**Kick-off: benchtop dual-head gantry glue dispenser**

A rental firm wants to hire out glue dispensers to contract assemblers. Each machine has two heads and two work tables, so an operator can load one station while the other dispenses. We plan 300 machines a year. This is a mid-priced product: cost matters, but so does a machine that returns from hire dirty and must go out again.

- **Space:** at most 1,300 mm wide, 800 mm deep with the pendants plugged in (mains plug not counted), and 950 mm high. Mass under 100 kg.
- **Work:** 10 kg on each table and 5 kg on each vertical slide. Operators press on a fixture with up to 100 N.
- **Motion:** each needle needs at least 200 mm sideways, 250 mm front to back and 100 mm vertically, and must get down to the table top. Speed is 500 mm/s horizontally and 250 mm/s vertically. It must return to a taught point within 0.1 mm. The stations run independent programs.
- **Glue:** customers' 1-litre bottles, 100 mm across and 165 mm high, pressurised to 4 bar. Standard Luer needles. No drip between beads.
- **First job:** one station ships ready for four strips side by side, each 240 x 11.5 x 23 mm. The other stays open for the hirer's parts.
- **Supplies:** 230 V through an IEC C14 inlet, rated 400 W; shop air at 4 to 6 bar.
- **Safety:** either emergency stop halts both stations. No head may drop when power fails.
- **Service:** glue cures in valves and drips on everything. A technician with hand tools must be able to take off and strip a valve, and reach every fuse and plug in the base, without removing gantry or tables.

Machines work indoors and travel often between sites. Processes and suppliers are open.

## Design

**Two programs on one frame**

Independent programs settle the layout. A gantry that travels front to back would tie both heads to one Y position. I therefore fix the gantry and give each station its own moving table (Y), its own carriage on a shared beam (X) and its own vertical slide (Z). Two complete small machines would also work, but they need a second beam and another pair of columns.

The glue pots hang outside the columns. Behind the base, a lid about 170 mm across its ears would take the depth past 800 mm. At the sides the machine is about 1,170 mm wide, and the lids can be reached from the front.

**Belts or screws**

At 500 mm/s a screw of 10 mm lead turns at 3,000 rpm, where a stepper has little torque left. A 20-tooth pulley of 3 mm pitch moves 60 mm a turn, so the motor runs at 500 rpm without a reducer. With 6,400 microsteps a turn, one step is 60 / 6,400 = 0.009 mm. All six axes share this drive: a 57 mm-frame stepper, a 15 mm steel-corded belt and an adjustable idler on two 686 bearings.

- **Y:** 10 kg of work plus about 5 kg of table and fixture. The motor gives about 70 N at speed, so 70 / 15 = 4.7 m/s² before friction, and full speed comes after about 27 mm.
- **X:** a head of about 6 kg plus 5 kg of tool gives 70 / 11 = 6.4 m/s².
- **Z:** 5 kg plus about 1.5 kg of slide weighs 64 N. The motor gives about 130 N at speed.

The Z motors carry a 2 N·m power-off brake. At the pulley's 9.55 mm radius it holds 209 N, about three times the weight.

**Guides and what they carry**

Each table runs on one 20 mm rail with two blocks 76 mm apart. A second rail would resist tipping better, but adds a rail to align and takes the room beside the belt. The worst downward push is 100 N on the left fixture's inner edge, 154 mm from the rail: 15 N·m. Over the 20 mm rail that is about 390 N a block. At a corner of the fixture, lengthwise tipping and the 15 kg bring one block to about 750 N, still small for this size of guide, rated at about 10 kN.

The X carriages share two 15 mm rails 62 mm apart, and each carriage has one block on each rail. Z has one 15 mm rail with two blocks 85 mm apart. X and Y rails lie against milled shoulders. Z rails lie against two dowels, because the back plate is flat.

**Getting the needle to the work**

The strokes are 225, 300 and 120 mm. Work can be flat on the table or stand 77 mm above it, as the strips do on their rests. A longer Z stroke would cover both, but would lengthen rail, belt and head. Instead the valve hangs on a slotted bar, set by hand over 204 mm. With bar and slide both down, the needle tip is 1 mm below the table top.

Sideways, the needle hangs 30.5 mm outboard of the head's middle. It therefore reaches the purge tray at the side, but misses the inner 33 mm of the table. Clamping the bar to the other side of its block moves the needle 61 mm inward and covers that strip.

The heads' tube clips limit the X stroke. With both heads just touching their inner stops, the clips are 12 mm apart. A loaded head that runs in at 500 mm/s brings 1.4 J, and its motor still pushes with up to 125 N. On a urethane pad of about 290 N/mm that is 3.5 mm of give, or 7 mm for both heads, so the clips stay clear. With 5 mm more stroke they would be 2 mm apart and could touch.

**A frame from profiles**

At 300 a year, dies for extruded aluminium pay back in less machining than plate, and without the distortion of a welded frame. Front, sides, columns, beam, Y beds and Y covers are extruded 6063, sawn and then milled where accuracy counts. Screw ports run in the sections. The hollow columns carry the harness.

The beam is an H: an 8 mm web 108 mm high with two 4 mm flanges. Both loaded heads at mid-span, about 216 N, bend it by FL³/48EI = 0.01 mm. The open shape gives access to motors and belts, but is soft in twist. A 5 kg tool hangs 150 mm ahead of the web and twists it with 7 N·m, and that twist changes as either head moves. Over one head's stroke the bare section turns at the other by Tas/GJL = 7,000 x 288 x 225 / (26,000 x 22,000 x 750) = 0.0011 rad, or 0.4 mm at a needle 380 mm below. The head's own weight adds to it.

Plates and carriages are milled 6061. The other covers, drawer and brackets are laser-cut, bent sheet, which needs no press tools. The fixtures are milled acetal.

Four people carry the machine by tubular handles, two on the side profiles and two on the arms that hold the pots. These arms run on 85 mm behind the columns, so that the load is shared. With the centre of mass about 400 mm behind the front edge, the rear pair takes 81 x (400 - 170) / (571 - 170) = 46 kg, or 23 kg each, and the front pair 17 kg each.

**A valve that draws back and comes apart**

Pulsing the pot pressure alone would leave the needle dripping while the pressure falls. I use a poppet that opens downward and closes upward against a PTFE ring. As it shuts, 1.5 mm of the 4 mm rod leaves the glue, drawing back up to 19 mm³.

At 4 bar the 16 mm piston pushes with 80 N against a spring of 42 N shut and 48 N open, so it opens on the lowest supply pressure. The valve's metal parts that touch glue are 303 stainless. Two screws release the valve from its dowels, and the seat ring is hooked out and replaced.

**The pressure pot**

The bottle stands in a 304 stainless pot of 125 mm bore and 4 mm wall. The relief valve opens at 5 bar, as one set at the working 4 bar could weep. Hoop stress is then 0.5 x 62.5 / 4 = 8 MPa; the wall is thick for welding and handling. The lid seal is 138 mm across outside, so pressure lifts the lid with 7.5 kN, or 2.5 kN for each of three M8 swing bolts. These stay on the pot when the lid comes off. Floor, flange and lugs are TIG welded to sawn tube; each pot is then water tested at 7.5 bar, one and a half times the relief setting.

**Stops, wiring and hoses**

Each station has a 200 W supply, a controller, three drivers and an interface board. Each board has two stop loops, and each loop passes through both buttons. Brake and glue solenoid hang on the loops, so the brake loses its current before the drives do.

Cables rise through the columns, run behind the beam and reach the heads through two chains. The glue tube runs outside all covers, in snap clips, because it will be replaced often.

**Building and reaching it again**

The base is screwed together first. The beam is built with rails, belts and carriages, pushed onto the left column's dowel holes and closed with the right column. Y beds are squared to X, then heads, electrics, deck, tables and pots follow.

The electrics lie on a drawer. The deck panels slide out to the rear under trays and gussets and bare the drawer's plugs and fuses. The Y motors' plugs lie under the beds and are reached from the side. The cost is about 570 mm of free space behind the machine, so it must be turned on a bench against a wall.

**Check against the brief**

- **Size:** met; about 1,170 wide, 700 deep with pendant plugs and 850 mm high, against 1,300, 800 and 950 mm.
- **Mass:** about 81 kg by estimate; to be weighed.
- **Payloads and speeds:** met by the thrust figures above; to be confirmed loaded.
- **100 N on a fixture:** met for guide load. Sag at the fixture's edge on one rail is to be measured.
- **Travel and reach:** met at 225 x 300 x 120 mm against 200 x 250 x 100 mm, down to the table top; the inner strip needs the bar moved over.
- **Return within 0.1 mm:** missed by the twist sum, though the rails help. The beam must become a closed section, with less access; then to be tested, with the other head at both ends of its travel. Beam twist is the main risk.
- **Independent programs, bottles, needles and strips:** met. Each station has its own controller, the pot's inside of 125 x 173 mm takes the 100 x 165 mm bottle, the nozzle has a Luer taper, and the left fixture's 46 mm gap holds four 11.5 mm strips.
- **4 bar glue pressure:** missed at the lowest supply; the wall's 8 MPa is far below the 205 MPa yield of 304, but bending of the lid, and of the wall at the lugs, isn't shown and must be worked out before release. Each pot is proof tested. Full pot pressure needs a supply somewhat above 4 bar. May the pots fall short on the weakest shop air?
- **No drip:** to be tested with thin and thick glue.
- **Supplies:** the mains inlet is a C14, and the valve opens at 4 bar. Both stations at work draw about 300 W by estimate; to be measured against the 400 W rating.
- **Emergency stop:** each stop loop passes through both buttons; to be tested on the machine, loaded and at full speed, as X and Y coast once their drives lose power. That distance must be known before release.
- **No falling head:** met for power failure. The brake acts through the belt, so a broken belt would still drop the slide. A balance spring must pull each slide up with slightly more than its weight, 15 N bare to 64 N with 5 kg, and be reset with each tool, or it would throw a light slide upward.
- **Service:** met for valves and drawer, given the space behind; reach to the Y motors' plugs under the beds is to be tested.
- **Travel between sites:** partly missed. Four people can carry the machine by its handles, at 17 to 23 kg each. Nothing locks X and Y without power, so heads and tables must be strapped. It needs transport locks.
- **Cost:** not costed; parts, dies and assembly must be priced for 300 a year.

Next, as the model below has no balance springs, closed beam or transport locks yet:

1. Ask the buyer about the weakest shop air; release waits for the answer.
2. Before release: balance springs, stiffer beam, transport locks, strength of pot lid and lugs, stopping distance of X and Y, costing.

design.py (build123d, millimetres) builds the pieces and their assembly, and ends with product, the parts list, where each made piece names the folder of its shop programs. Part 1 of 5:

FILE: design.py
"""Benchtop glue dispenser with two heads and two tables: six belt axes on one gantry frame."""

import math
from contextlib import contextmanager
from functools import cache

from build123d import *


# Base. Heights count from the bench, depths from the front edge, widths from the middle.
HALF, UNDERSIDE, DECK = 375, 25, 145
NOSE, REAR = 66, 630  # depth of the console and of the whole base
RECESS, STEP_LOW, STEP_HIGH, BROW, SLOPE_DEPTH, PANEL = 6, 73, 78, 105, 55, 3
SLOPE = math.degrees(math.atan2(DECK - BROW, SLOPE_DEPTH))
FRONT_PORTS = [(11.5, 30.5), (5.5, 100), (59, 139.5)]  # all screw ports are solid beads, drilled at the ends
FRONT_LEDGE = (12, 4)  # carries the deck's front edge
CONTROL_PITCH, STOP_X, ROCKER_X, SOCKET_X, LOW_ROW = 43, 246, 288, 43, 49
BUTTON_X = [STOP_X + k * CONTROL_PITCH for k in (-2, -1, 1)]
STOP_HOLE, BUTTON_HOLE, ROCKER_HOLE, SOCKET_HOLE, SOCKET_SCREWS = 22, 19, (30, 22), (20, 11), 25
WINDOW_CORNER = 2.1  # left by a cutter of 4
FOOT_X, FOOT_Y, FOOT_FLANGE = 330, (54, 590), 8
SIDE_WEB, SIDE_TOP, SIDE_LEDGE, SIDE_FLANGE = 6, 20, 32, 58
SIDE_PORTS = [(-5, 44), (-5, 129)]
CHEEK_THICK, CHEEK_DEPTH, CHEEK_SCREWS = 2, 104, [(90, 58), (90, 114)]
DECK_STEP, SEAM_X, DECK_SCREW_X, DECK_SCREW_Y = 3, 29, 349, (90, 320, 600)
DECK_PANEL = 2.5  # thinner than its step, so that it slides out to the rear under gusset and tray, and bares the plugs
CROSS_Y, CROSS_WIDE, CROSS_HIGH, CROSS_TOP, CROSS_SCREW_Z = (220, 440), 20, 40, 122, (92, 112)
BEARER, BEARER_Y, SEAM_SCREWS = (25, 540), 350, 17  # under the deck's seam
DECK_TAB, DECK_TAB_X, DECK_TAB_STUD = (30, 24), 45, 130  # bent down at each panel's rear for its earth stud
SHEET = 1.5
EDGE_BREAK = 0.3  # cut edges that a hand meets are tumbled, or chamfered by this much; they are drawn square
TOP_SCREW_X = 361
PURGE, PURGE_Y, PURGE_WALL, PURGE_FLOOR, PURGE_SCREWS = (96, 85, 18), 388, 8, 6, 44
GUSSET, GUSSET_WALL, GUSSET_FLOOR, GUSSET_SCREWS, GUSSET_SCREW_Z = (85, 70, 27), 8, 6, 34, 18

# Gantry
COLUMN_WIDE, COLUMN_DEEP, COLUMN_Y = 35, 80, 475
COLUMN_MID, COLUMN_OUT = COLUMN_Y + COLUMN_DEEP / 2, HALF + COLUMN_WIDE
COLUMN_INNER_WALL, COLUMN_OUTER_WALL, COLUMN_END_WALL = 8, 6, 5
COLUMN_PORTS, COLUMN_SLOT, COLUMN_SLOT_X, COLUMN_SLOT_DEEP = [(19, -34.5), (19, 34.5)], (18, 40, 9), 18.5, 11
COLUMN_SCREWS, COLUMN_DOWELS = [(y, z) for y in (-25, 25) for z in (60, 112)], (54, 118)
COLUMN_LINE, COLUMN_LINE_Y = (0.6, 1.5), 19.5  # the fine groove down its inner face
DUCT_Z, DUCT_HOLE, DUCT_TOP_Z, POT_AIR_Z = 86, 32, 556, 440
BEAM_Z, BEAM_HIGH, BEAM_LIP, BEAM_SEAT = 578, 108, 4, 520
BEAM_TOP = BEAM_Z + BEAM_HIGH / 2
BEAM_PORTS, BEAM_DOWELS = [(t, w) for t in (-46, 46) for w in (-5, -19)], [(t, -4) for t in (-37, 37)]
FASCIA_HIGH, FASCIA_THICK, FASCIA_SCREW_X, FASCIA_SCREWS = 82, 3, 402, 34
CAP_THICK = 3
HOOD_REAR, HOOD_SCREW_X, HOOD_SCREW_Y, HOOD_CLIP = 598, (-330, 0, 330), 550, (392, 572)
HOOD_SLOT, HOOD_SLOT_Y, TUBE_HOLE = (36, 30, 4), 576.5, 12
HATCH, HATCH_WINDOW = (794, 104), (760, 76)
HATCH_SCREWS = [(x, z) for x in (-370, 0, 370) for z in (-45.5, 45.5)]

# The drive that all six axes share. In an axis' own frame x runs from the motor
# to the idler, y lies across, and z stands out of the wall that carries the rail.
WALL, GUIDE_HIGH, PLATE = 8, 28, 8
MOTOR_SQUARE, MOTOR_HOLES, MOTOR_PILOT, MOTOR_FLANGE, MOTOR_SHAFT = 56.4, 47.14, 38.1, 5, 8  # NEMA 23
MOTOR_LONG, Z_MOTOR_LONG, BRAKE_LONG = 56, 76, 36
BELT_PITCH, PULLEY_TEETH, BELT_WIDE, BELT_Z = 3, 20, 15, 14  # HTD 3M
LEAD = BELT_PITCH * PULLEY_TEETH
PITCH_R = LEAD / (2 * math.pi)
LAND_R, BACK_R, TOOTH_R = PITCH_R - 0.38, PITCH_R + 0.82, PITCH_R - 0.65
WHEEL_WIDE, WHEEL_FLANGE, HUB_D, HUB_LONG, SET_SCREW_Z = 18, 25, 16, 9, 2
WHEEL_LOW, WHEEL_TOP = BELT_Z - WHEEL_WIDE / 2, BELT_Z + WHEEL_WIDE / 2
IDLER_BEARING = (6, 13, 5)  # 686-2Z
JOURNAL = IDLER_BEARING[0] - 0.01  # the inner rings stand still, so they are a push fit
PIN_FOOT, PIN_SPIGOT, PIN_COLLAR, PIN_BORE, PIN_TIP = 14, (6.4, 6), 7.6, 4.2, WHEEL_TOP + 0.1
TENSIONER, TENSIONER_BACK, TENSION_RANGE, ANCHOR_X = (38, 16, 10), 8, 6, 16
CLAMP_LONG, CLAMP_BACK, CLAMP_LOW, CLAMP_PLATE = 30, LAND_R - 12, 1, 3
CLAMP_SCREW_Z, CLAMP_FIXINGS, CLAMP_PILOT, CLAMP_NOTCH = (4.5, 23.5), [(-9.5, 3), (5.5, 3)], (13, 3), (4.2, 4)
FLAG_LONG, FLAG_LOW, FLAG_BLADE, FLAG_WIDE, FLAG_THICK, FLAG_SCREWS = 23, 17, 9, 18, 1, (7.5, 14.5)
SENSOR_HOLES, SENSOR_EAR, SENSOR_LEAD, LEAD_HOLE = 19, 3, 9, 9
RAIL_PITCH, RAIL_END, SEAT_STOCK = 60, 15, 0.5  # extrusions carry stock under each rail, to be milled flat
DOWEL, SMALL_DOWEL, DOWEL_LONG, DATUM_PROUD, DATUM_END = 6, 4, {6: 16, 4: 10}, 3, 35
PRESS, SLIP = 0.02, 0.05  # holes for m6 dowels are reamed so much under size in the piece that holds them, and over size in its mate
DOWEL_SLOT = 2  # of two such holes in the mate, one is drawn out so far toward the other
STOP_PIN = dict(sleeve=10, core=7, high=14, collar=2, head=1.5, thread=6)
STOP_WIDE, STOP_HIGH, STOP_PAD, STOP_PAD_CORNER, STOP_THREAD = 10, 20, 10, 0.5, 11.6  # X and Y run against urethane pads on screwed blocks
STOP_BLOCK, COLUMN_STOP = dict(long=18, screws=9), dict(long=40, screws=30)
COLUMN_STOP_Y = BEAM_SEAT - GUIDE_HIGH - PLATE / 2
STOP_GAP = 1.5  # from the end of the working stroke to its stop
GUIDES = {  # HGR15 with HGH15CA, EGR20 with EGH20CA
    15: dict(high=15, sink=(7.5, 5.3), screw=4, block=(61.4, 34), holes=26, deep=5, under=4.3),
    20: dict(high=15.5, sink=(9.5, 8.5), screw=5, block=(69.1, 42), holes=32, deep=7, under=6),
}
# span: motor to idler; stroke: of the belt clamp; blocks and nose (the flag's face) count from the clamp; flag and sensor lie at y = lane
# shoulder: the height of the land that the rail is pushed against, and on which the stops stand, at y = stop; ends: the kind of stop at each
X_AXIS = dict(span=297, stroke=(33, 258), guide=15, rails=(-31, 31), rail=(0, 690), blocks=(0,), nose=-31.5, sensor=-15, lane=-31,
              shoulder=2, stop=44.5, ends=("column", "block"))
Y_AXIS = dict(span=411, stroke=(72, 372), guide=20, rails=(-36,), rail=(-3, 447), blocks=(-38, 38), nose=75, sensor=463, lane=-14.5,
              shoulder=2, stop=-52, ends=("block", "block"))
Z_AXIS = dict(span=192, stroke=(33, 153), guide=15, rails=(-34,), rail=(10.5, 280.5), blocks=(10, 95), nose=-23, sensor=-6, lane=-34,
              shoulder=0, stop=-47.5, ends=("pin", "pin"))
X_MOTOR_X = 345

# Tables and fixtures
BED_X, BED_END, BED_HALF, BED_TOP, BED_BELT, Y_MOTOR_Y = 185, 604, 51, 156, 20, 572
BED_SEAT = CROSS_TOP + WALL
BED_WALL, BED_LEDGE, BED_PORT = 4, 7, (47, 152)
BED_SCREWS, BED_SCREW_SINK = (-35, BED_BELT), (11.5, 3.5)
BED_COVER_HALF, BED_COVER_TOP, BED_COVER_PORT, END_PLATE = 64, 177, (59.5, 172.5), 4
SADDLE, RISER, RISER_X, RISER_SCREWS = (150, 156), (12, 18), 72, 125
TABLE, TABLE_THICK, TABLE_GRID, TABLE_DOWELS, TABLE_Y = 200, 12, 25, 175, 350
TABLE_Z = BED_SEAT + GUIDE_HIGH + PLATE + RISER[1]
JIG, JIG_THICK, JIG_HIGH, JIG_OUTER = (236, 256), 12, 65, 98  # widths count outward from the table's middle
JIG_INNER = JIG_OUTER - JIG[0]
JIG_SCREWS = [(x, y) for x in (-75, 50) for y in (-75, 75)]
FENCE_X, FENCE_LONG, FENCE_Y, FENCE_FEET = (JIG_OUTER - JIG_THICK / 2, 18), JIG[1] - JIG_THICK, -JIG_THICK / 2, (-70, 70)
BACK_WALL_FEET, BACK_WALL_Y = (-80, 0, 80), (JIG[1] - JIG_THICK) / 2
FENCE_NOTCH = (4, 9, 2)  # along the outer fence's top, one beside each well of a strip
JAW_THICK, JAW_HIGH, JAW_SCREW_Y, JAW_SCREW_Z, JAW_SLOT = 14, 42, 108, (34, 55), 96
JAW_GAP, JAW_LEAD_IN, JAW_POCKET, JAW_POCKET_Y = 2, (3, 12), (8.5, 10), (-60, 60)  # the long pad is sprung
JAW_SPRING = dict(outer=8, wire=0.8, active_coils=6, free_length=19, fitted_length=JAW_POCKET[1] + JAW_GAP)  # 11 N each
JAW_SHOULDER = JIG_THICK + 2 * JAW_GAP
REST, REST_X, REST_Y, REST_FEET = (42, 12, 42), 64, (-50, 50), (-13, 13)
BRACE, BRACE_Y, BRACE_SCREW = (18, 24, 42), -88, (11, 22)
BRACE_AT = (FENCE_X[1] - JIG_THICK / 2, FENCE_Y + BRACE_Y)
KERB, KERB_X, KERB_FEET = (10, 230, 8), -2, (-60, 60)
STRIP, STRIP_WELLS = (11.5, 240, 23), 12
STRIP_Y = BACK_WALL_Y - (JIG_THICK + STRIP[1]) / 2

# Heads. Widths count from the middle of a head.
HEAD_X, HEAD_HALF, HEAD_FRONT, HEAD_LOW, HEAD_TOP, HEAD_CORNER = 90, 63.5, 335, 516, 850, 8
HEAD_SEAT, Z_MOTOR_Z, Z_BELT_X = 450, 818, 18
HEAD_BACK, SLIDE_FACE = HEAD_SEAT + WALL, HEAD_SEAT - GUIDE_HIGH - PLATE
CARRIAGE, LUG, LUG_AT = (117, 98), (20, 7), (48.5, 45.5)
LUG_SCREWS, LUG_DOWELS = (90, 2 * LUG_AT[1]), [(55 * k, LUG_AT[1] * k) for k in (1, -1)]
COVER_SCREW_Z, CAP_SCREW_Z, HEAD_CAP_DEEP, HEAD_CAP_REAR = (523, 606, 690), 820, 60, 576
SLIDE_HALF, SLIDE_LONG, KEY_HOLE = 38, 240, 8
SENSOR_DUCT = (Z_AXIS["sensor"], -57)
BED_DUCT = (Y_AXIS["sensor"], Y_AXIS["lane"] - 20)
BAR_BLOCK, BAR_BLOCK_Z, BAR_BLOCK_SCREWS = (49, 22, 45), 592, 22  # heights with the slide fully up
BAR, BAR_X, BAR_SET, BAR_SCREWS, BAR_SCREW_Y = (12, 26, 252), 30.5, 204, 25, 12  # set lowest, the needle comes down to the table
BAR_LOW = BAR_BLOCK_Z + BAR_SCREWS / 2 + 10 - BAR[2]
VALVE_PLATE, VALVE_PLATE_LOW, VALVE_PLATE_SCREWS, VALVE_LOW = (36, 6, 123), -19, (39, 99), -3
BAR_LIFT = {-1: 25, 1: BAR_SET}
CHAIN_Y, CHAIN_WIDE, CHAIN_HIGH, CHAIN_R, CHAIN_PITCH = 578, 36, 21, 44, 20
CHAIN_START, CHAIN_BEND, CHAIN_END, CHAIN_SCREWS = 20, 266, HEAD_X - 20, (12, 28)
CHAIN_LOW = BEAM_TOP + SHEET
SHELF_Z, SHELF_WIDE, SHELF_THICK, SHELF_LEG, SHELF_SCREWS = CHAIN_LOW + 2 * CHAIN_R, 64, 4, 32, (48, 22)
TUBE_CLIP, SHELF_CLIP_Y = (9, -12), 545

# Suck-back valve. Heights count from the underside of its glue body
VALVE, VALVE_HIGH, VALVE_PORT_Z, VALVE_SCREWS, VALVE_SCREW_Z = 24, 40, 20, 17, 9
VALVE_DOWELS, VALVE_KEYWAY, VALVE_KEYWAY_DEEP = (10, 33), (9, 33), 4.3  # it hangs on the upper dowel, and the lower one keeps it upright
VALVE_SEAT, SEAT_D, SEAT_HIGH, SEAT_BEVEL, VALVE_BORE, VALVE_STROKE = 11.5, 9.1, 4, 0.3, 5, 1.5
GLAND_Z, GLAND_BORE, GLAND_ROOM, GLAND_NOSE = 25.5, 6.6, 2.2, 6.4  # for an O-ring 4 x 1.5
ROD_D, ROD_THREAD, ROD_STUDS, ROD_RELIEF = 4, 3, (4.5, 6), (2.3, 1.2)
POPPET_D, POPPET_HEX, POPPET_LOW, POPPET_TOP = 6, (5, 4), VALVE_SEAT - 7.5, VALVE_SEAT + 0.6
POPPET_RIM = VALVE_SEAT + SEAT_BEVEL - (POPPET_D - VALVE_BORE) / 2
CYLINDER_D, CYLINDER_FOOT, CYLINDER_LOW, CYLINDER_TOP, CYLINDER_FLATS = 22, 33.5, 47, 89, (19, 8)
CYLINDER_BORE, SPRING_SEAT, VENT_Z, PISTON_Z, PISTON_HIGH = 16, 49.5, 65, 69, 10
AIR_CAP_HIGH, AIR_CAP_NECK, AIR_CAP_FLATS, SPIGOT, CAP_THREAD = 30, (14, 8), (12, 8), 7, 18
PORT, PORT_RELIEF, RELIEF, NOZZLE_HEX, NOZZLE_COLLAR, NOZZLE_BORE = 10, 8.6, 1.5, 13, 3, 2  # M10 x 1
SEAL_ROOM, NOZZLE_SEAL_BORE, CAP_SEAL_BORE = 2, 11, 19  # O-rings of 1.5 lie in the thread reliefs, squeezed 20%
SEAL_LEAD, MOUTH_ROUND, THROAT_ROUND = 1.5, 0.2, 1  # an O-ring's lead-in, ISO 3601-2: so long, at 18 degrees, with both edges rounded
SEAL_DEEP, CAP_SPIGOT, LAND_PLAY = SEAL_LEAD + SEAL_ROOM, SEAL_LEAD + SPIGOT, 0.2  # a land on nozzle and cap carries the ring past the lead-in
CYLINDER_MOUTH = CYLINDER_TOP - CAP_SPIGOT - 3
PISTON_SLOT = (10, 1.5, 1.2)  # for the screwdriver that holds it while the poppet is tightened
LUER, LUER_TIP, LUER_TAPER = 8, 4, 0.06  # ISO 80369-7
NEEDLE_TIP = -25.5
PISTON_GROOVE = (12.6, 3.7, 6.3)  # for an O-ring 12 x 2
VALVE_SPRING = dict(outer=12, wire=1.4, active_coils=7, free_length=30, fitted_length=PISTON_Z - SPRING_SEAT)  # 42 N shut, 48 open

# Pressure pots, pendants and air set
ARM_THICK, ARM_HIGH, ARM_FRONT, ARM_REAR = 5, 70, 295, 640
HANDLE, HANDLE_AT, ARM_HANDLE_Y = (112, 50, 16), (170, 64), COLUMN_MID + 56  # the arms carry the rear handles
TRAY, TRAY_HIGH, TRAY_Y, TRAY_LOW = 146, 83, 363, 166  # so far ahead of the column that the rear bolt swings clear
TRAY_X, TRAY_MID = COLUMN_OUT + ARM_THICK + TRAY / 2, TRAY_LOW + TRAY_HIGH / 2
TRAY_SCREWS = [(y, z) for y in (-58, 58) for z in (-22, 22)]
ARM_SCREWS = [(y, TRAY_MID + z) for y in (-22, 22) for z in (-22, 22)]
POT_D, POT_WALL, POT_FLOOR, POT_HIGH, POT_FLANGE_D, POT_FLANGE, POT_SEAL = 133, 4, 10, 183, 144, 7.5, (132, 3)
POT_SPIGOT, POT_SOCKET, POT_PLAY, WELD_LAND, FLANGE_PLATE = 3, 2, 0.5, 0.5, 8
LID_D, LID_THICK, BOLT_R, EAR_R, EAR_WIDE, PIVOT_Z, POT_LUG = 150, 10, 81, 95, 26, 130, (23, 20)
SEAL_GROOVE = (4.1, 2.3)  # wide, deep: for a cord of 3
POT_TURN = {-1: -72, 1: -118}  # where the first swing bolt stands
LID_PORTS = dict(air=(-31, -4), relief=(35, -38), vent=(30, 39), glue=(8, 0))
REGULATOR_TURN, EYE_TURN = {-1: 167, 1: -63}, {-1: (10, 100, 0), 1: (-10, 35, 70)}
G18 = (9.73, 0.907)  # G1/8 pipe thread and its pitch
HOLDER_TOP, HOLDER_BAND, HOLDER_HIGH, HOLDER_INSIDE, HOLDER_OUT, HOLDER_LIP = 528, 26, 58, 80, 32.5, 16
HOLDER_SCREWS = [(y, HOLDER_TOP - 46) for y in (-20, 20)]
PENDANT_GAP, PENDANT_LAYERS, PENDANT_HEAD, PENDANT_GRIP = 4, (0, 7, 16, 26), (104, 116), (74, 96)
AIR_SET_X, AIR_SET_Y, AIR_SET_Z, AIR_SET_NECK = 402, 270, 165, 30
AIR_BRACKET_THICK, AIR_BRACKET_WIDE, AIR_BRACKET_LEG, AIR_BRACKET_SCREWS, AIR_HOLE = 3, 72, 62, (58, 50), (350, 86)

# Electrics on the drawer in the base. All plugs, terminals and fuses lie under the deck panels, none under a bed or cross member
DRAWER_HALF, DRAWER_FRONT, DRAWER_LIP, DRAWER_Z = 348, 72, 12, UNDERSIDE + FOOT_FLANGE
DRAWER_TOP = DRAWER_Z + SHEET
VENT_PITCH, FLOOR_VENT_Y, REAR_VENT_Z = 10, 350, 56
DRIVER, DRIVER_X, DRIVER_Y, DRIVER_HOLES = (75.5, 118, 34), 295, (140, 268, 390), 112
SUPPLY, SUPPLY_AT, SUPPLY_HOLES = (115, 215, 30), (62, 512), (50, 150)
CONTROLLER, CONTROLLER_AT, CONTROLLER_HOLES, CONTROLLER_ROWS = (96, 150, 28), (74, 311), 140, 50
BOARD, BOARD_AT, BOARD_HOLES, BOARD_LIFT, BOARD_CORNER = (110, 120, 1.6), (63, 144), (102, 112), 8, 2
BOARD_PLUGS = dict(supply=(-8, 51), fan=(47, 40), X=(45, 12), Y=(45, -2), Z=(45, 26), controller=(44, -18), brake=(47, -32), valve=(47, -45),
                   near_stop=(-6, -53), far_stop=(12, -53))
SOLENOID, SOLENOID_X, SOLENOID_Z, SOLENOID_HOLES = (18, 84, 27), 70, 102, 20  # on the rear cross member's back
MANIFOLD_X, MANIFOLD_HOLES, MANIFOLD_PITCH = -50, 70, 14  # on its top
FAN, FAN_HOLES, FAN_X, FAN_Z = 60, 50, 280, 90
INLET_X, INLET_Z, INLET_HOLE, INLET_SCREWS = -90, 100, (28, 32), 40
EARTH_X, FRONT_EARTH, SIDE_EARTH, RING = -52, (-357, 54), (357, 560), (13, 0.8)  # earth studs, and their ring terminals

# ISO metric screws: coarse pitch, clearance hole, socket, and (across, high) of cap and button heads
PITCH = {3: 0.5, 4: 0.7, 5: 0.8, 6: 1, 8: 1.25}
CLEAR = {3: 3.4, 4: 4.5, 5: 5.5, 6: 6.6, 8: 9}
CAP_HEAD = {3: (5.5, 3), 4: (7, 4), 5: (8.5, 5), 6: (10, 6)}
BUTTON_HEAD = {3: (5.7, 1.65), 4: (7.6, 2.2), 5: (9.5, 2.75), 6: (10.5, 3.3)}
KEY = {3: 2.5, 4: 3, 5: 4, 6: 5}
COUNTERBORE = {3: (6.5, 3.4), 4: (8, 4.4), 5: (10, 5.5), 6: (11, 6.5)}
SUNK_HEAD, LEAD_IN, REAMER_ROOM = 2.24, 0.5, 0.6
CLINCH = {3: (4.2, 6.3, 1.5), 5: (6.4, 8.7, 2)}  # self-clinching nuts: hole, across, high

UP, DOWN, FRONT, BACK, LEFT, RIGHT = (0, 0, 1), (0, 0, -1), (0, -1, 0), (0, 1, 0), (-1, 0, 0), (1, 0, 0)
SIDES = (-1, 1)
CUT = Mode.SUBTRACT


# ---------------------------------------------------------------- features

def both(distance):
    """Two places that lie this far apart, about the middle."""
    return (-distance / 2, distance / 2)


def square(across, along=None):
    return [(x, y) for x in both(across) for y in both(along or across)]


def spot(point, way):
    return Location(Plane(point, z_dir=way))


def on(way, points):
    """Places for features on a face that looks this way."""
    return Locations(*[spot(p, way) for p in points])


def block(xs, ys, zs, mode=Mode.ADD):
    with Locations((sum(xs) / 2, sum(ys) / 2, sum(zs) / 2)):
        Box(abs(xs[1] - xs[0]), abs(ys[1] - ys[0]), abs(zs[1] - zs[0]), mode=mode)


def boss(d, z0, z1, mode=Mode.ADD):
    with Locations((0, 0, (z0 + z1) / 2)):
        Cylinder(d / 2, abs(z1 - z0), mode=mode)


def pad(wide, long, radius, z0, z1, mode=Mode.ADD):
    """A rectangle with round corners, from z0 to z1; a slot if the radius is half its width."""
    with BuildSketch(Plane.XY.offset(z0), mode=Mode.PRIVATE) as outline:
        if 2 * radius < min(wide, long):
            RectangleRounded(wide, long, radius)
        else:
            SlotOverall(max(wide, long), min(wide, long), rotation=90 * (long > wide))
    add(Solid.extrude(outline.sketch.face(), (0, 0, z1 - z0)), mode=mode)


def hexagon(flats, z0, z1, mode=Mode.ADD):
    with BuildSketch(Plane.XY.offset(z0), mode=Mode.PRIVATE) as outline:
        RegularPolygon(flats / 2, 6, major_radius=False)
    add(Solid.extrude(outline.sketch.face(), (0, 0, z1 - z0)), mode=mode)


def turned(*points, mode=Mode.ADD):
    """A body of revolution about z, from the (diameter, z) corners of its section."""
    section = Face(Wire.make_polygon([(d / 2, 0, z) for d, z in points]))
    add(Solid.revolve(section, 360, Axis.Z), mode=mode)


def groove(root, outside, z0, z1):
    turned((root, z0), (outside + 1, z0), (outside + 1, z1), (root, z1), mode=CUT)


def drilled(d, depth):
    boss(d, -depth, 0, CUT)


def tapped(size, depth, blind=False, pitch=None):
    drilled(size, depth)
    if blind:
        pitch = pitch or PITCH[size]
        drilled(size - pitch, depth + 2 * pitch)


def seat(d, depth, blind=False, lead=LEAD_IN):
    """A reamed or bored hole with a lead-in chamfer of this length."""
    turned((0, 0), (d + 2 * LEAD_IN, 0), (d, -lead), (d, -depth), (0, -depth), mode=CUT)
    if blind:
        drilled(round(d - 0.2, 1), depth + REAMER_ROOM)


def round_rim(piece, d, z, radius):
    """Rounds the edge that runs round z at this diameter and height."""
    circles = piece.edges().filter_by(GeomType.CIRCLE)
    fillet([edge for edge in circles if abs(2 * edge.radius - d) + abs(edge.arc_center.Z - z) < 0.01], radius)


def slot_ends(pair):
    """The ends of the slot that takes the second of two dowels."""
    first, second = (Vector(*p) for p in pair)
    return [second + (second - first).normalized() * k for k in both(DOWEL_SLOT)]


def dowel_mate(d, way, pair, depth):
    """A hole for the first of two dowels and a slot for the second, in a face that looks this way."""
    with on(way, pair[:1]):
        seat(d + SLIP, depth)
    start, end = slot_ends(pair)
    with Locations(Plane(pair[1], x_dir=end - start, z_dir=way).location):
        pad(d + SLIP + DOWEL_SLOT, d + SLIP, (d + SLIP) / 2, -depth, 0, CUT)


def spanner_flats(d, flats, z0, z1):
    for side in SIDES:
        block((side * flats / 2, side * d), both(d), (z0, z1), CUT)


def counterbored(size, depth):
    drilled(CLEAR[size], depth)
    drilled(*COUNTERBORE[size])


def countersunk(size, depth):
    head, hole = SUNK_HEAD * size, CLEAR[size]
    turned((0, 0), (head, 0), (hole, (hole - head) / 2), (hole, -depth), (0, -depth), mode=CUT)


def flange(edge, out, up, wide, high, thick=SHEET, radius=None):
    """Bends a wall up from a sheet. edge: the middle of the bend's sharp outer corner; high: outside."""
    outer = (radius or thick) + thick
    with BuildSketch(Plane(edge, x_dir=out, z_dir=Vector(out).cross(Vector(up))), mode=Mode.PRIVATE) as section:
        with Locations((-outer, outer)):
            Circle(outer)
            Circle(outer - thick, mode=CUT)
            Rectangle(outer, outer, align=(Align.MIN, Align.MAX), mode=Mode.INTERSECT)
        with Locations((0, outer)):
            Rectangle(thick, high - outer, align=(Align.MAX, Align.MIN))
    extrude(section.sketch, amount=wide / 2, both=True)


def rail_holes(axis):
    start, end = axis["rail"]
    count = round((end - start - 2 * RAIL_END) / RAIL_PITCH) + 1
    return [start + RAIL_END + k * RAIL_PITCH for k in range(count)]


def block_holes(axis):
    return [(x + dx, y + dy) for x in axis["blocks"] for y in axis["rails"] for dx, dy in square(GUIDES[axis["guide"]]["holes"])]


def stop_places(axis, kind):
    """By the end of the stroke: where a stop of this kind meets the end face of a guide block, beside the rail. x runs on into the stop."""
    reach = GUIDES[axis["guide"]]["block"][0] / 2 + STOP_GAP
    return {end: Pos(axis["stroke"][end] + axis["blocks"][end] + way * reach, axis["stop"], axis["shoulder"]) * Rot(0, 0, 180 * (way < 0))
            for end, way in zip((0, -1), SIDES) if axis["ends"][end] == kind}


def stop_pins(axis):
    return {end: face * Pos(STOP_PIN["sleeve"] / 2, 0) for end, face in stop_places(axis, "pin").items()}


def stop_blocks(axis):
    return {end: face * Pos(STOP_PAD + STOP_BLOCK["long"] / 2, 0) for end, face in stop_places(axis, "block").items()}


def rail_datums(axis):
    """Where the wall has no shoulder, the rail is pushed against two dowels."""
    return [(end - way * DATUM_END, axis["rails"][0] + (axis["guide"] + SMALL_DOWEL) / 2, 0) for end, way in zip(axis["rail"], SIDES)]


def carriage_dowels(axis):
    """Two lie against the reference side of the first rail's blocks; the third runs into the belt clamp's notch."""
    long, wide = GUIDES[axis["guide"]]["block"]
    along = axis["blocks"] if len(axis["blocks"]) > 1 else both(round(long - 25))
    return [(x, y, GUIDE_HIGH + PLATE) for x, y in [*[(x, axis["rails"][0] + (wide + SMALL_DOWEL) / 2) for x in along], CLAMP_PILOT]]


def flag_place(axis):
    """The flag stands on the carriage's end face, and points away from the carriage."""
    return Pos(axis["nose"], axis["lane"]) * Rot(0, 0, 180 * (axis["nose"] > 0))


def rail_seat(axis):
    with Locations(*[(x, y) for x in rail_holes(axis) for y in axis["rails"]]):
        tapped(GUIDES[axis["guide"]]["screw"], WALL)


def rail_lands(axis, wall, stock):
    """In an extrusion's section: a land from each rail out to the wall, and the stock that is milled off seat and shoulder."""
    for y in axis["rails"]:
        out, edge = math.copysign(1, y), abs(y) + axis["guide"] / 2 - stock
        with Locations((out * (edge + wall) / 2, axis["shoulder"] / 2)):
            Rectangle(wall - edge, axis["shoulder"])
        if stock:
            with Locations((y, 0)):
                Rectangle(axis["guide"], 2 * stock)


def drive_seat(axis):
    """What a wall needs for motor, idler, home sensor and stops."""
    drilled(WHEEL_FLANGE + 3, WALL)
    with on(DOWN, [(0, 0, -WALL)]):
        seat(MOTOR_PILOT + 0.1, 2)
    with Locations(*square(MOTOR_HOLES)):
        tapped(4, WALL)
    for place in stop_pins(axis).values():
        with Locations(place):
            tapped(STOP_PIN["thread"], WALL + axis["shoulder"], blind=True)
    for place in stop_blocks(axis).values():
        with Locations(*[place * Pos(x, 0) for x in both(STOP_BLOCK["screws"])]):
            tapped(4, STOP_THREAD, blind=True)
    with Locations(*[(axis["sensor"] + x, axis["lane"]) for x in both(SENSOR_HOLES)]):
        tapped(3, WALL)
    with Locations((axis["span"], 0)):
        pad(TENSION_RANGE + CLEAR[6], CLEAR[6], CLEAR[6] / 2, -WALL, 0, CUT)
    with on(DOWN, [(axis["span"] + ANCHOR_X, 0, -WALL)]):
        seat(DOWEL - PRESS, WALL)


def carriage_seat(axis, sunk=False):
    """What a carriage plate needs for guide blocks, belt clamp and flag."""
    for size, points in ((GUIDES[axis["guide"]]["screw"], block_holes(axis)), (4, CLAMP_FIXINGS)):
        with Locations(*[(x, y, GUIDE_HIGH + PLATE) for x, y in points]):
            counterbored(size, PLATE) if sunk else drilled(CLEAR[size], PLATE)
    with Locations(*carriage_dowels(axis)):
        seat(SMALL_DOWEL - PRESS, PLATE)
    with Locations(flag_place(axis)), on(LEFT, [(0, y, GUIDE_HIGH + PLATE / 2) for y in FLAG_SCREWS]):
        tapped(3, 7, blind=True)


def jaw_screws(side):
    return [(y, z) for y in (-JAW_SCREW_Y, JAW_SCREW_Y)[:1 + (side < 0)] for z in JAW_SCREW_Z]


def jaw_pockets():
    return [(0, y, sum(JAW_SCREW_Z) / 2) for y in JAW_POCKET_Y]


def slope_place(x):
    return Pos(x, SLOPE_DEPTH / 2, (BROW + DECK) / 2) * Rot(SLOPE, 0, 0)


def x_frame(side):
    """An X axis in the beam's frame; the right one is the left one turned half round."""
    return Rot(0, 0, 180 * (side > 0)) * Pos(-X_MOTOR_X, 0)


# ---------------------------------------------------------------- base

def front_section():
    inside = PANEL * math.tan(math.radians(SLOPE / 2))
    with BuildSketch() as section:
        Polygon((NOSE, UNDERSIDE), (NOSE, UNDERSIDE + FOOT_FLANGE), (42, UNDERSIDE + FOOT_FLANGE), (36, UNDERSIDE + 4),
                (RECESS + PANEL, UNDERSIDE + 4), (RECESS + PANEL, STEP_LOW + 1.5), (PANEL, STEP_HIGH + 1.5),
                (PANEL, BROW - PANEL * math.tan(math.radians(45 - SLOPE / 2))), (SLOPE_DEPTH + inside, DECK - PANEL),
                (NOSE, DECK - PANEL), (NOSE, DECK), (SLOPE_DEPTH, DECK), (0, BROW), (0, STEP_HIGH), (RECESS, STEP_LOW),
                (RECESS, UNDERSIDE), align=None)
        fillet([v for v in section.vertices() if (v.X, v.Y) in ((0, BROW), (SLOPE_DEPTH, DECK), (0, STEP_HIGH))], 3)
        with Locations(*FRONT_PORTS):
            Circle(4.8)
        with Locations((NOSE, DECK - DECK_STEP)):
            Rectangle(*FRONT_LEDGE, align=(Align.MIN, Align.MAX))
            Rectangle(NOSE - FRONT_PORTS[2][0], FRONT_LEDGE[1], align=(Align.MAX, Align.MAX))
    return section.sketch


def ledge_gaps():
    """Where the front ledge is milled away, for the beds and the side profiles."""
    bed = BED_HALF + BED_LEDGE + 1
    return [(side * x0, side * x1) for side in SIDES for x0, x1 in ((BED_X - bed, BED_X + bed), (HALF - SIDE_LEDGE - 1, HALF + 1))]


@cache
def make_front_profile():
    with BuildPart() as piece:
        extrude(Plane.YZ * front_section(), amount=HALF, both=True)
        for xs in ledge_gaps():
            block(xs, (NOSE, NOSE + FRONT_LEDGE[0]), (BROW, DECK), CUT)
        for side in SIDES:
            with on((side, 0, 0), [(side * HALF, y, z) for y, z in FRONT_PORTS]):
                tapped(4, 12, blind=True)
            with Locations(*[slope_place(side * x) for x in BUTTON_X]):
                drilled(BUTTON_HOLE + 0.2, PANEL + 0.1)
            with Locations(slope_place(side * STOP_X)):
                drilled(STOP_HOLE + 0.3, PANEL + 0.1)
            with Locations(Pos(side * ROCKER_X, RECESS, LOW_ROW) * Rot(90, 0, 0)):
                pad(*ROCKER_HOLE, WINDOW_CORNER, -PANEL, 0, CUT)
            with Locations(Pos(side * SOCKET_X, RECESS, LOW_ROW) * Rot(90, 0, 0)):
                pad(*SOCKET_HOLE, WINDOW_CORNER, -PANEL, 0, CUT)
                with Locations(*[(x, 0) for x in both(SOCKET_SCREWS)]):
                    tapped(3, PANEL)
            with on(DOWN, [(side * FOOT_X, FOOT_Y[0], UNDERSIDE)]):
                tapped(8, FOOT_FLANGE)
        with on(DOWN, [(*FRONT_EARTH, UNDERSIDE)]):
            drilled(CLEAR[4], FOOT_FLANGE)
    return piece.part


def side_section():
    ledge = DECK - DECK_STEP
    with BuildSketch() as section:
        Polygon((0, UNDERSIDE), (0, DECK), (-SIDE_TOP, DECK), (-SIDE_TOP, ledge), (-SIDE_LEDGE, ledge), (-SIDE_LEDGE, ledge - 6),
                (-SIDE_WEB, ledge - 6), (-SIDE_WEB, DRAWER_Z), (-SIDE_FLANGE, DRAWER_Z), (-SIDE_FLANGE, UNDERSIDE), align=None)
        with Locations((-7, DECK)):
            Rectangle(3, 2, mode=CUT)
        with Locations(*SIDE_PORTS):
            Circle(4.5)
    return section.sketch


def column_dowels(y=COLUMN_MID):
    return [(0, y, z) for z in COLUMN_DOWELS]


def side_profile(side):
    """x counts outward from its outer face."""
    with BuildPart() as piece:
        extrude(Plane.XZ.offset(-NOSE) * side_section(), amount=REAR - SHEET - NOSE, dir=BACK)
        with on(BACK, [(x, REAR - SHEET, z) for x, z in SIDE_PORTS]):
            tapped(4, 12, blind=True)
        with on(RIGHT, [(0, y, z) for y in CROSS_Y for z in CROSS_SCREW_Z]):
            countersunk(6, SIDE_WEB)
        with on(RIGHT, [(0, COLUMN_MID + y, z) for y, z in COLUMN_SCREWS]):
            drilled(CLEAR[6], SIDE_WEB)
        dowel_mate(DOWEL, RIGHT, column_dowels(), SIDE_WEB)
        with on(RIGHT, [(0, COLUMN_MID, DUCT_Z)]):
            drilled(DUCT_HOLE, SIDE_WEB)
        with on(RIGHT, [(0, HANDLE_AT[0] + y, HANDLE_AT[1]) for y in both(HANDLE[0])]):
            drilled(CLEAR[6], SIDE_WEB)
        with on(RIGHT, [(0, y, z) for y, z in CHEEK_SCREWS]):
            tapped(4, SIDE_WEB)
        with on(UP, [(DECK_SCREW_X - HALF, y, DECK - DECK_STEP) for y in DECK_SCREW_Y]):
            tapped(3, 6)
        with on(UP, [(TOP_SCREW_X - HALF, PURGE_Y + y, DECK) for y in both(PURGE_SCREWS)]):
            tapped(4, DECK_STEP + 6)
        with on(UP, [(TOP_SCREW_X - HALF, COLUMN_MID + y, DECK) for y in both(GUSSET_SCREWS)]):
            tapped(5, DECK_STEP + 6)
        with on(DOWN, [(FOOT_X - HALF, FOOT_Y[1], UNDERSIDE)]):
            tapped(8, FOOT_FLANGE)
        with on(DOWN, [(SIDE_EARTH[0] - HALF, SIDE_EARTH[1], UNDERSIDE)]):
            drilled(CLEAR[4], FOOT_FLANGE)
        if side > 0:
            with on(RIGHT, [(0, AIR_SET_Y + y, AIR_SET_Z - AIR_BRACKET_SCREWS[1]) for y in both(AIR_BRACKET_SCREWS[0])]):
                tapped(4, SIDE_WEB)
            with on(RIGHT, [(0, *AIR_HOLE)]):
                drilled(TUBE_HOLE, SIDE_WEB)
        else:
            mirror(about=Plane.YZ, mode=Mode.REPLACE)
    return piece.part


@cache
def make_left_side_profile():
    return side_profile(-1)


@cache
def make_right_side_profile():
    return side_profile(1)


@cache
def make_cross_member():
    half = HALF - SIDE_WEB
    with BuildPart() as piece:
        block((-half, half), both(CROSS_WIDE), (-CROSS_HIGH, 0))
        for side in SIDES:
            with on((side, 0, 0), [(side * half, 0, z - CROSS_TOP) for z in CROSS_SCREW_Z]):
                tapped(6, 16, blind=True)
        with Locations(*[(side * BED_X + x, 0) for side in SIDES for x in BED_SCREWS]):
            tapped(6, 14, blind=True)
        with Locations(*[(side * BED_X, 0) for side in SIDES]):
            seat(DOWEL - PRESS, DOWEL_LONG[DOWEL] - WALL + 1.5)
        with Locations((SEAM_X, 0)):
            tapped(6, 14, blind=True)
        with Locations(*[(MANIFOLD_X + x, 0) for x in both(MANIFOLD_HOLES)]):
            tapped(3, 7, blind=True)
        with on(BACK, [(x, CROSS_WIDE / 2, SOLENOID_Z - CROSS_TOP) for x in solenoid_screws()]):
            tapped(3, 10, blind=True)
    return piece.part


def solenoid_screws():
    return [side * SOLENOID_X + x for side in SIDES for x in both(SOLENOID_HOLES)]


@cache
def make_deck_bearer():
    """Lies on the cross members, and carries both deck panels along their seam."""
    high = DECK - DECK_STEP - CROSS_TOP
    with BuildPart() as piece:
        block(both(BEARER[0]), [BEARER_Y + y for y in both(BEARER[1])], (-high, 0))
        with Locations(*[(0, y) for y in CROSS_Y]):
            counterbored(6, high)
        with Locations(*[(x, y) for x in both(SEAM_SCREWS) for y in DECK_SCREW_Y]):
            tapped(3, 8, blind=True)
    return piece.part


@cache
def make_cheek():
    with BuildPart() as piece:
        with BuildSketch() as outline:
            Polygon((CHEEK_DEPTH, UNDERSIDE), (CHEEK_DEPTH, DECK), (SLOPE_DEPTH, DECK), (0, BROW), (0, STEP_HIGH),
                    (RECESS, STEP_LOW), (RECESS, UNDERSIDE), align=None)
            fillet(outline.vertices(), 3)
            with Locations(*FRONT_PORTS, *CHEEK_SCREWS):
                Circle(CLEAR[4] / 2, mode=CUT)
        extrude(amount=CHEEK_THICK / 2, both=True)
    return piece.part


def deck_screws(side):
    return [(x, y) for x in (side * DECK_SCREW_X, SEAM_X + side * SEAM_SCREWS / 2) for y in DECK_SCREW_Y]


def tab_x(side):
    return SEAM_X + side * DECK_TAB_X


def deck_panel(side):
    with BuildPart() as piece:
        block((SEAM_X + side * 0.5, side * (HALF - SIDE_TOP - 1)), (NOSE + 0.5, REAR), (-DECK_PANEL, 0))
        with Locations((side * BED_X, NOSE)):
            pad(2 * BED_HALF + 1, 2 * (BED_END - NOSE) + 2, 1, -DECK_PANEL, 0, CUT)
        with Locations(*deck_screws(side)):
            countersunk(3, DECK_PANEL)
        block([tab_x(side) + x for x in both(DECK_TAB[0])], (REAR - 2 * DECK_PANEL, REAR), (-DECK_PANEL, 0), CUT)
        with Locations(*[(tab_x(side) + x, REAR) for x in both(DECK_TAB[0] + DECK_PANEL)]):
            pad(DECK_PANEL, 8 * DECK_PANEL, DECK_PANEL / 2, -DECK_PANEL, 0, CUT)  # bend reliefs
        flange((tab_x(side), REAR, 0), BACK, DOWN, *DECK_TAB, DECK_PANEL)
        with on(BACK, [(tab_x(side), REAR, DECK_TAB_STUD - DECK + DECK_STEP - DECK_PANEL)]):
            drilled(CLEAR[4], DECK_PANEL)
    return piece.part


@cache
def make_left_deck_panel():
    return deck_panel(-1)


@cache
def make_right_deck_panel():
    return deck_panel(1)


def drawer_screws():
    """The M3 screws that hold drivers and controllers."""
    return ([(s * DRIVER_X, y + dy) for s in SIDES for y in DRIVER_Y for dy in both(DRIVER_HOLES)]
            + [(s * CONTROLLER_AT[0], CONTROLLER_AT[1] + dy) for s in SIDES for dy in both(CONTROLLER_HOLES)])


def pattern(at, holes):
    return [(side * at[0] + x, at[1] + y) for side in SIDES for x, y in square(*holes)]


def fan_screws():
    return pattern((FAN_X, FAN_Z), (FAN_HOLES,))


@cache
def make_drawer():
    """Floor and rear panel in one; z = 0 is its underside."""
    high, wall = DECK - DECK_STEP - 0.5 - DRAWER_Z, (REAR - SHEET, REAR)
    with BuildPart() as piece:
        block((-DRAWER_HALF, DRAWER_HALF), (DRAWER_FRONT + 2 * SHEET, REAR - 2 * SHEET), (0, SHEET))
        flange((0, DRAWER_FRONT, 0), FRONT, UP, 2 * DRAWER_HALF, DRAWER_LIP)  # keeps the floor from sagging
        flange((0, REAR, 0), BACK, UP, 2 * DRAWER_HALF, high)
        block((-HALF, HALF), wall, (4 * SHEET - 1, high))
        with Locations(*[(x, y, SHEET) for x, y in drawer_screws()]):
            drilled(CLINCH[3][0], SHEET)
        with Locations(*[(x, y, SHEET) for x, y in pattern(SUPPLY_AT, SUPPLY_HOLES)]):
            drilled(CLEAR[4], SHEET)
        with Locations(*[(x, y, SHEET) for x, y in pattern(BOARD_AT, BOARD_HOLES)]):
            drilled(CLINCH[3][0], SHEET)
        with Locations(*[(side * BED_X + k * VENT_PITCH, FLOOR_VENT_Y) for side in SIDES for k in range(-3, 4)]):
            pad(4, 50, 2, 0, SHEET, CUT)
        for side in SIDES:
            block([tab_x(side) + x for x in both(DECK_TAB[0] + 1)], wall, (high - DECK_TAB[1] + 2.5, high), CUT)
        with Locations(Pos(0, REAR, -DRAWER_Z) * Rot(90, 0, 0)):
            with Locations(*[(s * (HALF + x), z, SHEET) for s in SIDES for x, z in SIDE_PORTS], *[(x, z, SHEET) for x, z in fan_screws()],
                           *[(x, INLET_Z, SHEET) for x in (EARTH_X, tab_x(-1), tab_x(1))]):
                drilled(CLEAR[4], SHEET)
            with Locations(*[(side * SUPPLY_AT[0] + k * VENT_PITCH, REAR_VENT_Z) for side in SIDES for k in range(-4, 5)]):
                pad(4, 22, 2, 0, SHEET, CUT)
            for k in range(-3, 4):
                with Locations(*[(side * FAN_X, FAN_Z + 7 * k) for side in SIDES]):
                    pad(round(2 * math.sqrt(27 ** 2 - (7 * k) ** 2)), 4, 2, 0, SHEET, CUT)
            with Locations((INLET_X, INLET_Z)):
                pad(*INLET_HOLE, 1, 0, SHEET, CUT)
                with Locations(*[(x, 0, SHEET) for x in both(INLET_SCREWS)]):
                    drilled(CLINCH[3][0], SHEET)
    return piece.part


@cache
def make_purge_tray():
    """Catches the first drops at the outer end of X. x counts outward from the base's side."""
    long, wide, high = PURGE
    with BuildPart() as piece:
        with Locations((-long / 2, 0)):
            pad(long, wide, 3, 0, high)
            pad(long - 2 * PURGE_WALL, wide - 2 * PURGE_WALL, 6, PURGE_FLOOR, high, CUT)
        with Locations(*[(TOP_SCREW_X - HALF, y, PURGE_FLOOR) for y in both(PURGE_SCREWS)]):
            drilled(CLEAR[4], PURGE_FLOOR)
    return piece.part


@cache
def make_column_gusset():
    long, wide, high = GUSSET
    with BuildPart() as piece:
        block((-long, 0), both(wide), (0, high))
        with Locations((-long - GUSSET_WALL, 0)):
            pad(2 * long, wide - 2 * GUSSET_WALL, 5.5, GUSSET_FLOOR, high, CUT)
        with Locations(*[(TOP_SCREW_X - HALF, y, GUSSET_FLOOR) for y in both(GUSSET_SCREWS)]):
            drilled(CLEAR[5], GUSSET_FLOOR)
        with on(RIGHT, [(0, y, GUSSET_SCREW_Z) for y in both(GUSSET_SCREWS - 4)]):
            drilled(CLEAR[6], GUSSET_WALL)
    return piece.part


# ---------------------------------------------------------------- gantry

def column_section():
    with BuildSketch() as section:
        RectangleRounded(COLUMN_WIDE, COLUMN_DEEP, 1, align=(Align.MIN, Align.CENTER))
        with Locations((COLUMN_INNER_WALL, 0)):
            Rectangle(COLUMN_WIDE - COLUMN_INNER_WALL - COLUMN_OUTER_WALL, COLUMN_DEEP - 2 * COLUMN_END_WALL,
                      align=(Align.MIN, Align.CENTER), mode=CUT)
        with Locations(*COLUMN_PORTS):
            Circle(4.5)
        with Locations((0, COLUMN_LINE_Y)):
            Rectangle(*COLUMN_LINE, align=(Align.MIN, Align.CENTER), mode=CUT)
    return section.sketch


def beam_dowels():
    """Where the dowels in the beam's end enter a column."""
    return [(0, BEAM_SEAT - w - COLUMN_MID, BEAM_Z + t) for t, w in BEAM_DOWELS]


def beam_screws():
    """(y from the column's middle, z) of the screws that enter the beam's end."""
    return [(BEAM_SEAT - w - COLUMN_MID, BEAM_Z + t) for t, w in BEAM_PORTS]


def column(side):
    """x counts outward from its inner face, y from its middle."""
    with BuildPart() as piece:
        extrude(Plane.XY.offset(UNDERSIDE) * column_section(), amount=BEAM_TOP - UNDERSIDE)
        for way, z in ((UP, BEAM_TOP), (DOWN, UNDERSIDE)):
            with on(way, [(x, y, z) for x, y in COLUMN_PORTS]):
                tapped(4, 11, blind=True)
        with on(LEFT, [(0, y, z) for y, z in COLUMN_SCREWS] + [(0, y, DECK + GUSSET_SCREW_Z) for y in both(GUSSET_SCREWS - 4)]):
            tapped(6, COLUMN_INNER_WALL)
        with on(LEFT, column_dowels(0)):
            seat(DOWEL - PRESS, COLUMN_INNER_WALL)
        dowel_mate(SMALL_DOWEL, LEFT, beam_dowels(), COLUMN_INNER_WALL)
        with on(LEFT, [(0, 0, DUCT_Z)]):
            drilled(DUCT_HOLE, COLUMN_INNER_WALL)
        with on(LEFT, [(0, BEAM_SEAT - SENSOR_LEAD - COLUMN_MID, BEAM_Z - side * X_AXIS["lane"])]):
            drilled(LEAD_HOLE, COLUMN_INNER_WALL)  # for the home sensor's lead
        with on(LEFT, [(0, COLUMN_STOP_Y - COLUMN_MID, BEAM_Z + z) for z in both(COLUMN_STOP["screws"])]):
            tapped(4, COLUMN_INNER_WALL)
        with on(LEFT, [(0, y, z) for y, z in beam_screws()]):
            drilled(CLEAR[6], COLUMN_INNER_WALL)
        with on(RIGHT, [(COLUMN_WIDE, y, z) for y, z in beam_screws()]):
            drilled(COUNTERBORE[6][0], COLUMN_OUTER_WALL)
        with on(RIGHT, [(COLUMN_WIDE, y, z) for y, z in ARM_SCREWS]):
            tapped(5, COLUMN_OUTER_WALL)
        with on(RIGHT, [(COLUMN_WIDE, y, z) for y, z in HOLDER_SCREWS]):
            tapped(4, COLUMN_OUTER_WALL)
        with on(FRONT, [(FASCIA_SCREW_X - HALF, -COLUMN_DEEP / 2, BEAM_Z + z) for z in both(FASCIA_SCREWS)]):
            tapped(3, COLUMN_END_WALL)
        with Locations(*[Pos(COLUMN_SLOT_X, COLUMN_DEEP / 2, z) * Rot(90, 0, 0) for z in (DUCT_TOP_Z, POT_AIR_Z)]):
            pad(*COLUMN_SLOT, 0, COLUMN_SLOT_DEEP, CUT)
        if side < 0:
            mirror(about=Plane.YZ, mode=Mode.REPLACE)
    return piece.part


@cache
def make_left_column():
    return column(-1)


@cache
def make_right_column():
    return column(1)


@cache
def make_column_cap():
    with BuildPart() as piece:
        with Locations((COLUMN_WIDE / 2, 0)):
            pad(COLUMN_WIDE, COLUMN_DEEP, 1, 0, CAP_THICK)
        with Locations(*[(x, y, CAP_THICK) for x, y in COLUMN_PORTS]):
            drilled(CLEAR[4], CAP_THICK)
    return piece.part


def beam_section(stock=0):
    """Across: height from the beam's middle. Up: forward from the rail seat."""
    front, rear = BEAM_SEAT - COLUMN_Y, BEAM_SEAT - COLUMN_Y - COLUMN_DEEP
    with BuildSketch() as section:
        Rectangle(BEAM_HIGH, WALL, align=(Align.CENTER, Align.MAX))
        rail_lands(X_AXIS, BEAM_HIGH / 2 - BEAM_LIP, stock)
        with Locations(*[(t, (front + rear) / 2) for t in both(BEAM_HIGH - BEAM_LIP)]):
            RectangleRounded(BEAM_LIP, COLUMN_DEEP, 1)
        with Locations(*BEAM_PORTS):
            Circle(6)
    return section.sketch

@cache
def make_beam():
    with BuildPart() as piece:
        extrude(Plane.YZ * beam_section(), amount=HALF, both=True)
        for side in SIDES:
            with on((side, 0, 0), [(side * HALF, t, w) for t, w in BEAM_PORTS]):
                tapped(6, 14, blind=True)
            with on((side, 0, 0), [(side * HALF, t, w) for t, w in BEAM_DOWELS]):
                seat(SMALL_DOWEL - PRESS, DOWEL_LONG[SMALL_DOWEL] / 2 + 1.5)
            with on((0, side, 0), [(x, side * BEAM_HIGH / 2, BEAM_SEAT - HOOD_SCREW_Y) for x in HOOD_SCREW_X]):
                tapped(3, BEAM_LIP)
            with Locations(x_frame(side)):
                drive_seat(X_AXIS)
        with Locations(x_frame(-1)):
            rail_seat(X_AXIS)
    return piece.part


@cache
def make_beam_cover():
    """With its screws out it slides away sideways behind the heads, and bares the X idlers."""
    with BuildPart() as piece:
        pad(2 * COLUMN_OUT, FASCIA_HIGH, 1, 0, FASCIA_THICK)
        with Locations(*[(x, y, FASCIA_THICK) for x, y in square(2 * FASCIA_SCREW_X, FASCIA_SCREWS)]):
            drilled(CLEAR[3], FASCIA_THICK)
    return piece.part


@cache
def make_beam_hood():
    """Covers the X motors and the harness; the cable chains lie on it. Origin: the middle of its rear face."""
    half, high, bend = COLUMN_OUT - 1, BEAM_HIGH / 2 + SHEET, 2 * SHEET
    deep, lap = HOOD_REAR - COLUMN_Y - COLUMN_DEEP - 0.5, HOOD_REAR - HOOD_SCREW_Y + 6
    with BuildPart() as piece:
        block((bend - half, half - bend), (-SHEET, 0), (bend - high, high - bend))
        for side in SIDES:
            flange((0, 0, side * high), (0, 0, side), FRONT, 2 * (half - bend) - 1, deep)
            block((2 - HALF, HALF - 2), (-lap, -deep), (side * high, side * (high - SHEET)))
            flange((side * half, 0, 0), (side, 0, 0), FRONT, 2 * (high - bend) - 1, deep)
            with on((0, 0, side), [(x, HOOD_SCREW_Y - HOOD_REAR, side * high) for x in HOOD_SCREW_X]):
                drilled(CLEAR[3], SHEET)
        with Locations((0, HOOD_SLOT_Y - HOOD_REAR, high)):
            pad(*HOOD_SLOT, -SHEET, 0, CUT)
        with Locations(*[(side * (CHAIN_START + x), CHAIN_Y - HOOD_REAR, high) for side in SIDES for x in CHAIN_SCREWS]):
            drilled(CLINCH[3][0], SHEET)
        with on(DOWN, [(side * HOOD_CLIP[0], HOOD_CLIP[1] - HOOD_REAR, -high) for side in SIDES]):
            drilled(CLINCH[3][0], SHEET)
        with Locations(Rot(90, 0, 0)):
            pad(*HATCH_WINDOW, 4, 0, SHEET, CUT)
        with on(BACK, [(x, 0, z) for x, z in HATCH_SCREWS]):
            drilled(CLINCH[3][0], SHEET)
    return piece.part


@cache
def make_hood_hatch():
    """Comes off for the X motors and their belts' jack screws, while chains and harness stay."""
    with BuildPart() as piece:
        pad(*HATCH, 3, 0, SHEET)
        with Locations(*[(x, y, SHEET) for x, y in HATCH_SCREWS]):
            drilled(CLEAR[3], SHEET)
        with Locations(*[(side * (X_MOTOR_X + 10 * k), 0) for side in SIDES for k in range(-3, 3)]):
            pad(4, 56, 2, 0, SHEET, CUT)  # vents
    return piece.part


# ---------------------------------------------------------------- pieces of the shared drive

@cache
def make_idler_pin():
    """Hollow. Its spigot slides in the wall's slot; a screw through it, turned from the front, clamps it to the tension block."""
    (spigot, deep), nose = PIN_SPIGOT, WHEEL_LOW - 1
    with BuildPart() as piece:
        turned((PIN_BORE, -deep), (spigot - 0.8, -deep), (spigot, 0.4 - deep), (spigot, 0), (PIN_FOOT, 0), (PIN_FOOT, nose), (PIN_COLLAR, nose),
               (PIN_COLLAR, WHEEL_LOW), (JOURNAL, WHEEL_LOW), (JOURNAL, PIN_TIP - 0.3), (JOURNAL - 0.3, PIN_TIP), (PIN_BORE, PIN_TIP))
    return piece.part


@cache
def make_tension_block():
    """Lies behind the wall and takes the idler's screw; its jack screw pushes on a dowel in the wall."""
    long, wide, high = TENSIONER
    with BuildPart() as piece:
        block((-TENSIONER_BACK, long - TENSIONER_BACK), both(wide), (-high, 0))
        tapped(4, high)
        with on(RIGHT, [(long - TENSIONER_BACK, 0, -high / 2)]):
            tapped(4, long - TENSIONER_BACK - ANCHOR_X)
        with Locations((ANCHOR_X, 0)):
            pad(TENSION_RANGE + CLEAR[6], CLEAR[6], CLEAR[6] / 2, -high, 0, CUT)
    return piece.part


@cache
def make_belt_clamp():
    with BuildPart() as piece:
        block(both(CLAMP_LONG), (CLAMP_BACK, LAND_R), (CLAMP_LOW, GUIDE_HIGH))
        with Locations(*[(k * BELT_PITCH, 0) for k in range(-5, 6)]):
            block(both(2), (TOOTH_R - 1, LAND_R), (CLAMP_LOW, GUIDE_HIGH), CUT)
        with on(FRONT, [(0, CLAMP_BACK, z) for z in CLAMP_SCREW_Z]):
            drilled(CLEAR[3], LAND_R - CLAMP_BACK)
        with Locations(*[(x, y, GUIDE_HIGH) for x, y in CLAMP_FIXINGS]):
            tapped(4, 10, blind=True)
        with Locations((CLAMP_PILOT[0] + SMALL_DOWEL, CLAMP_PILOT[1], GUIDE_HIGH)):
            pad(3 * SMALL_DOWEL, CLAMP_NOTCH[0], SMALL_DOWEL / 2, -CLAMP_NOTCH[1], 0, CUT)
    return piece.part


@cache
def make_clamp_plate():
    with BuildPart() as piece:
        block(both(CLAMP_LONG), (BACK_R, BACK_R + CLAMP_PLATE), (CLAMP_LOW, GUIDE_HIGH - CLAMP_LOW))
        fillet(piece.edges().filter_by(Axis.Y), 1.5)
        with on(FRONT, [(0, BACK_R, z) for z in CLAMP_SCREW_Z]):
            tapped(3, CLAMP_PLATE)
    return piece.part


@cache
def make_home_flag():
    t, top = FLAG_THICK, FLAG_LOW + FLAG_BLADE
    with BuildPart() as piece:
        block((-t, 0), (1.5 * t, FLAG_WIDE), (FLAG_LOW, top))
        block((-t, 0), (4 * t, FLAG_WIDE), (top, GUIDE_HIGH + PLATE))
        flange((0, -t / 2, FLAG_LOW + FLAG_BLADE / 2), FRONT, LEFT, FLAG_BLADE, FLAG_LONG, t)
        with on(RIGHT, [(0, y, GUIDE_HIGH + PLATE / 2) for y in FLAG_SCREWS]):
            drilled(CLEAR[3], t)
    return piece.part


def stop_bar(long, screws):
    with BuildPart() as piece:
        block(both(long), both(STOP_WIDE), (0, STOP_HIGH))
        with Locations(*[(x, 0, STOP_HIGH) for x in both(screws)]):
            drilled(CLEAR[4], STOP_HIGH)
    return piece.part


@cache
def make_stop_block():
    """Stands beside a rail, with a pad on its end face."""
    return stop_bar(**STOP_BLOCK)


@cache
def make_column_stop():
    """Stands on a column's inner face; the pad between its screws meets the edge of the X carriage."""
    return stop_bar(**COLUMN_STOP)


@cache
def make_stop_pad():
    """Urethane sheet of 90 Shore A."""
    with BuildPart() as piece:
        pad(STOP_HIGH, STOP_WIDE, STOP_PAD_CORNER, 0, STOP_PAD)
    return piece.part


# ---------------------------------------------------------------- tables

def bed_section(stock=0):
    """Across: y of the axis' frame. Up: from the rail seat."""
    top, ledge = BED_TOP - BED_SEAT, DECK - DECK_STEP - BED_SEAT
    with BuildSketch() as section:
        with Locations((-BED_BELT, 0)):
            Rectangle(2 * BED_HALF, WALL, align=(Align.CENTER, Align.MAX))
            for side in SIDES:
                with Locations((side * (BED_HALF - BED_WALL / 2), top / 2)):
                    Rectangle(BED_WALL, top)
                with Locations((side * (BED_HALF + BED_LEDGE / 2), ledge - BED_WALL / 2)):
                    Rectangle(BED_LEDGE, BED_WALL)
                with Locations((side * BED_PORT[0], BED_PORT[1] - BED_SEAT)):
                    Rectangle(8, 8)
        rail_lands(Y_AXIS, BED_BELT + BED_HALF - BED_WALL, stock)
    return section.sketch
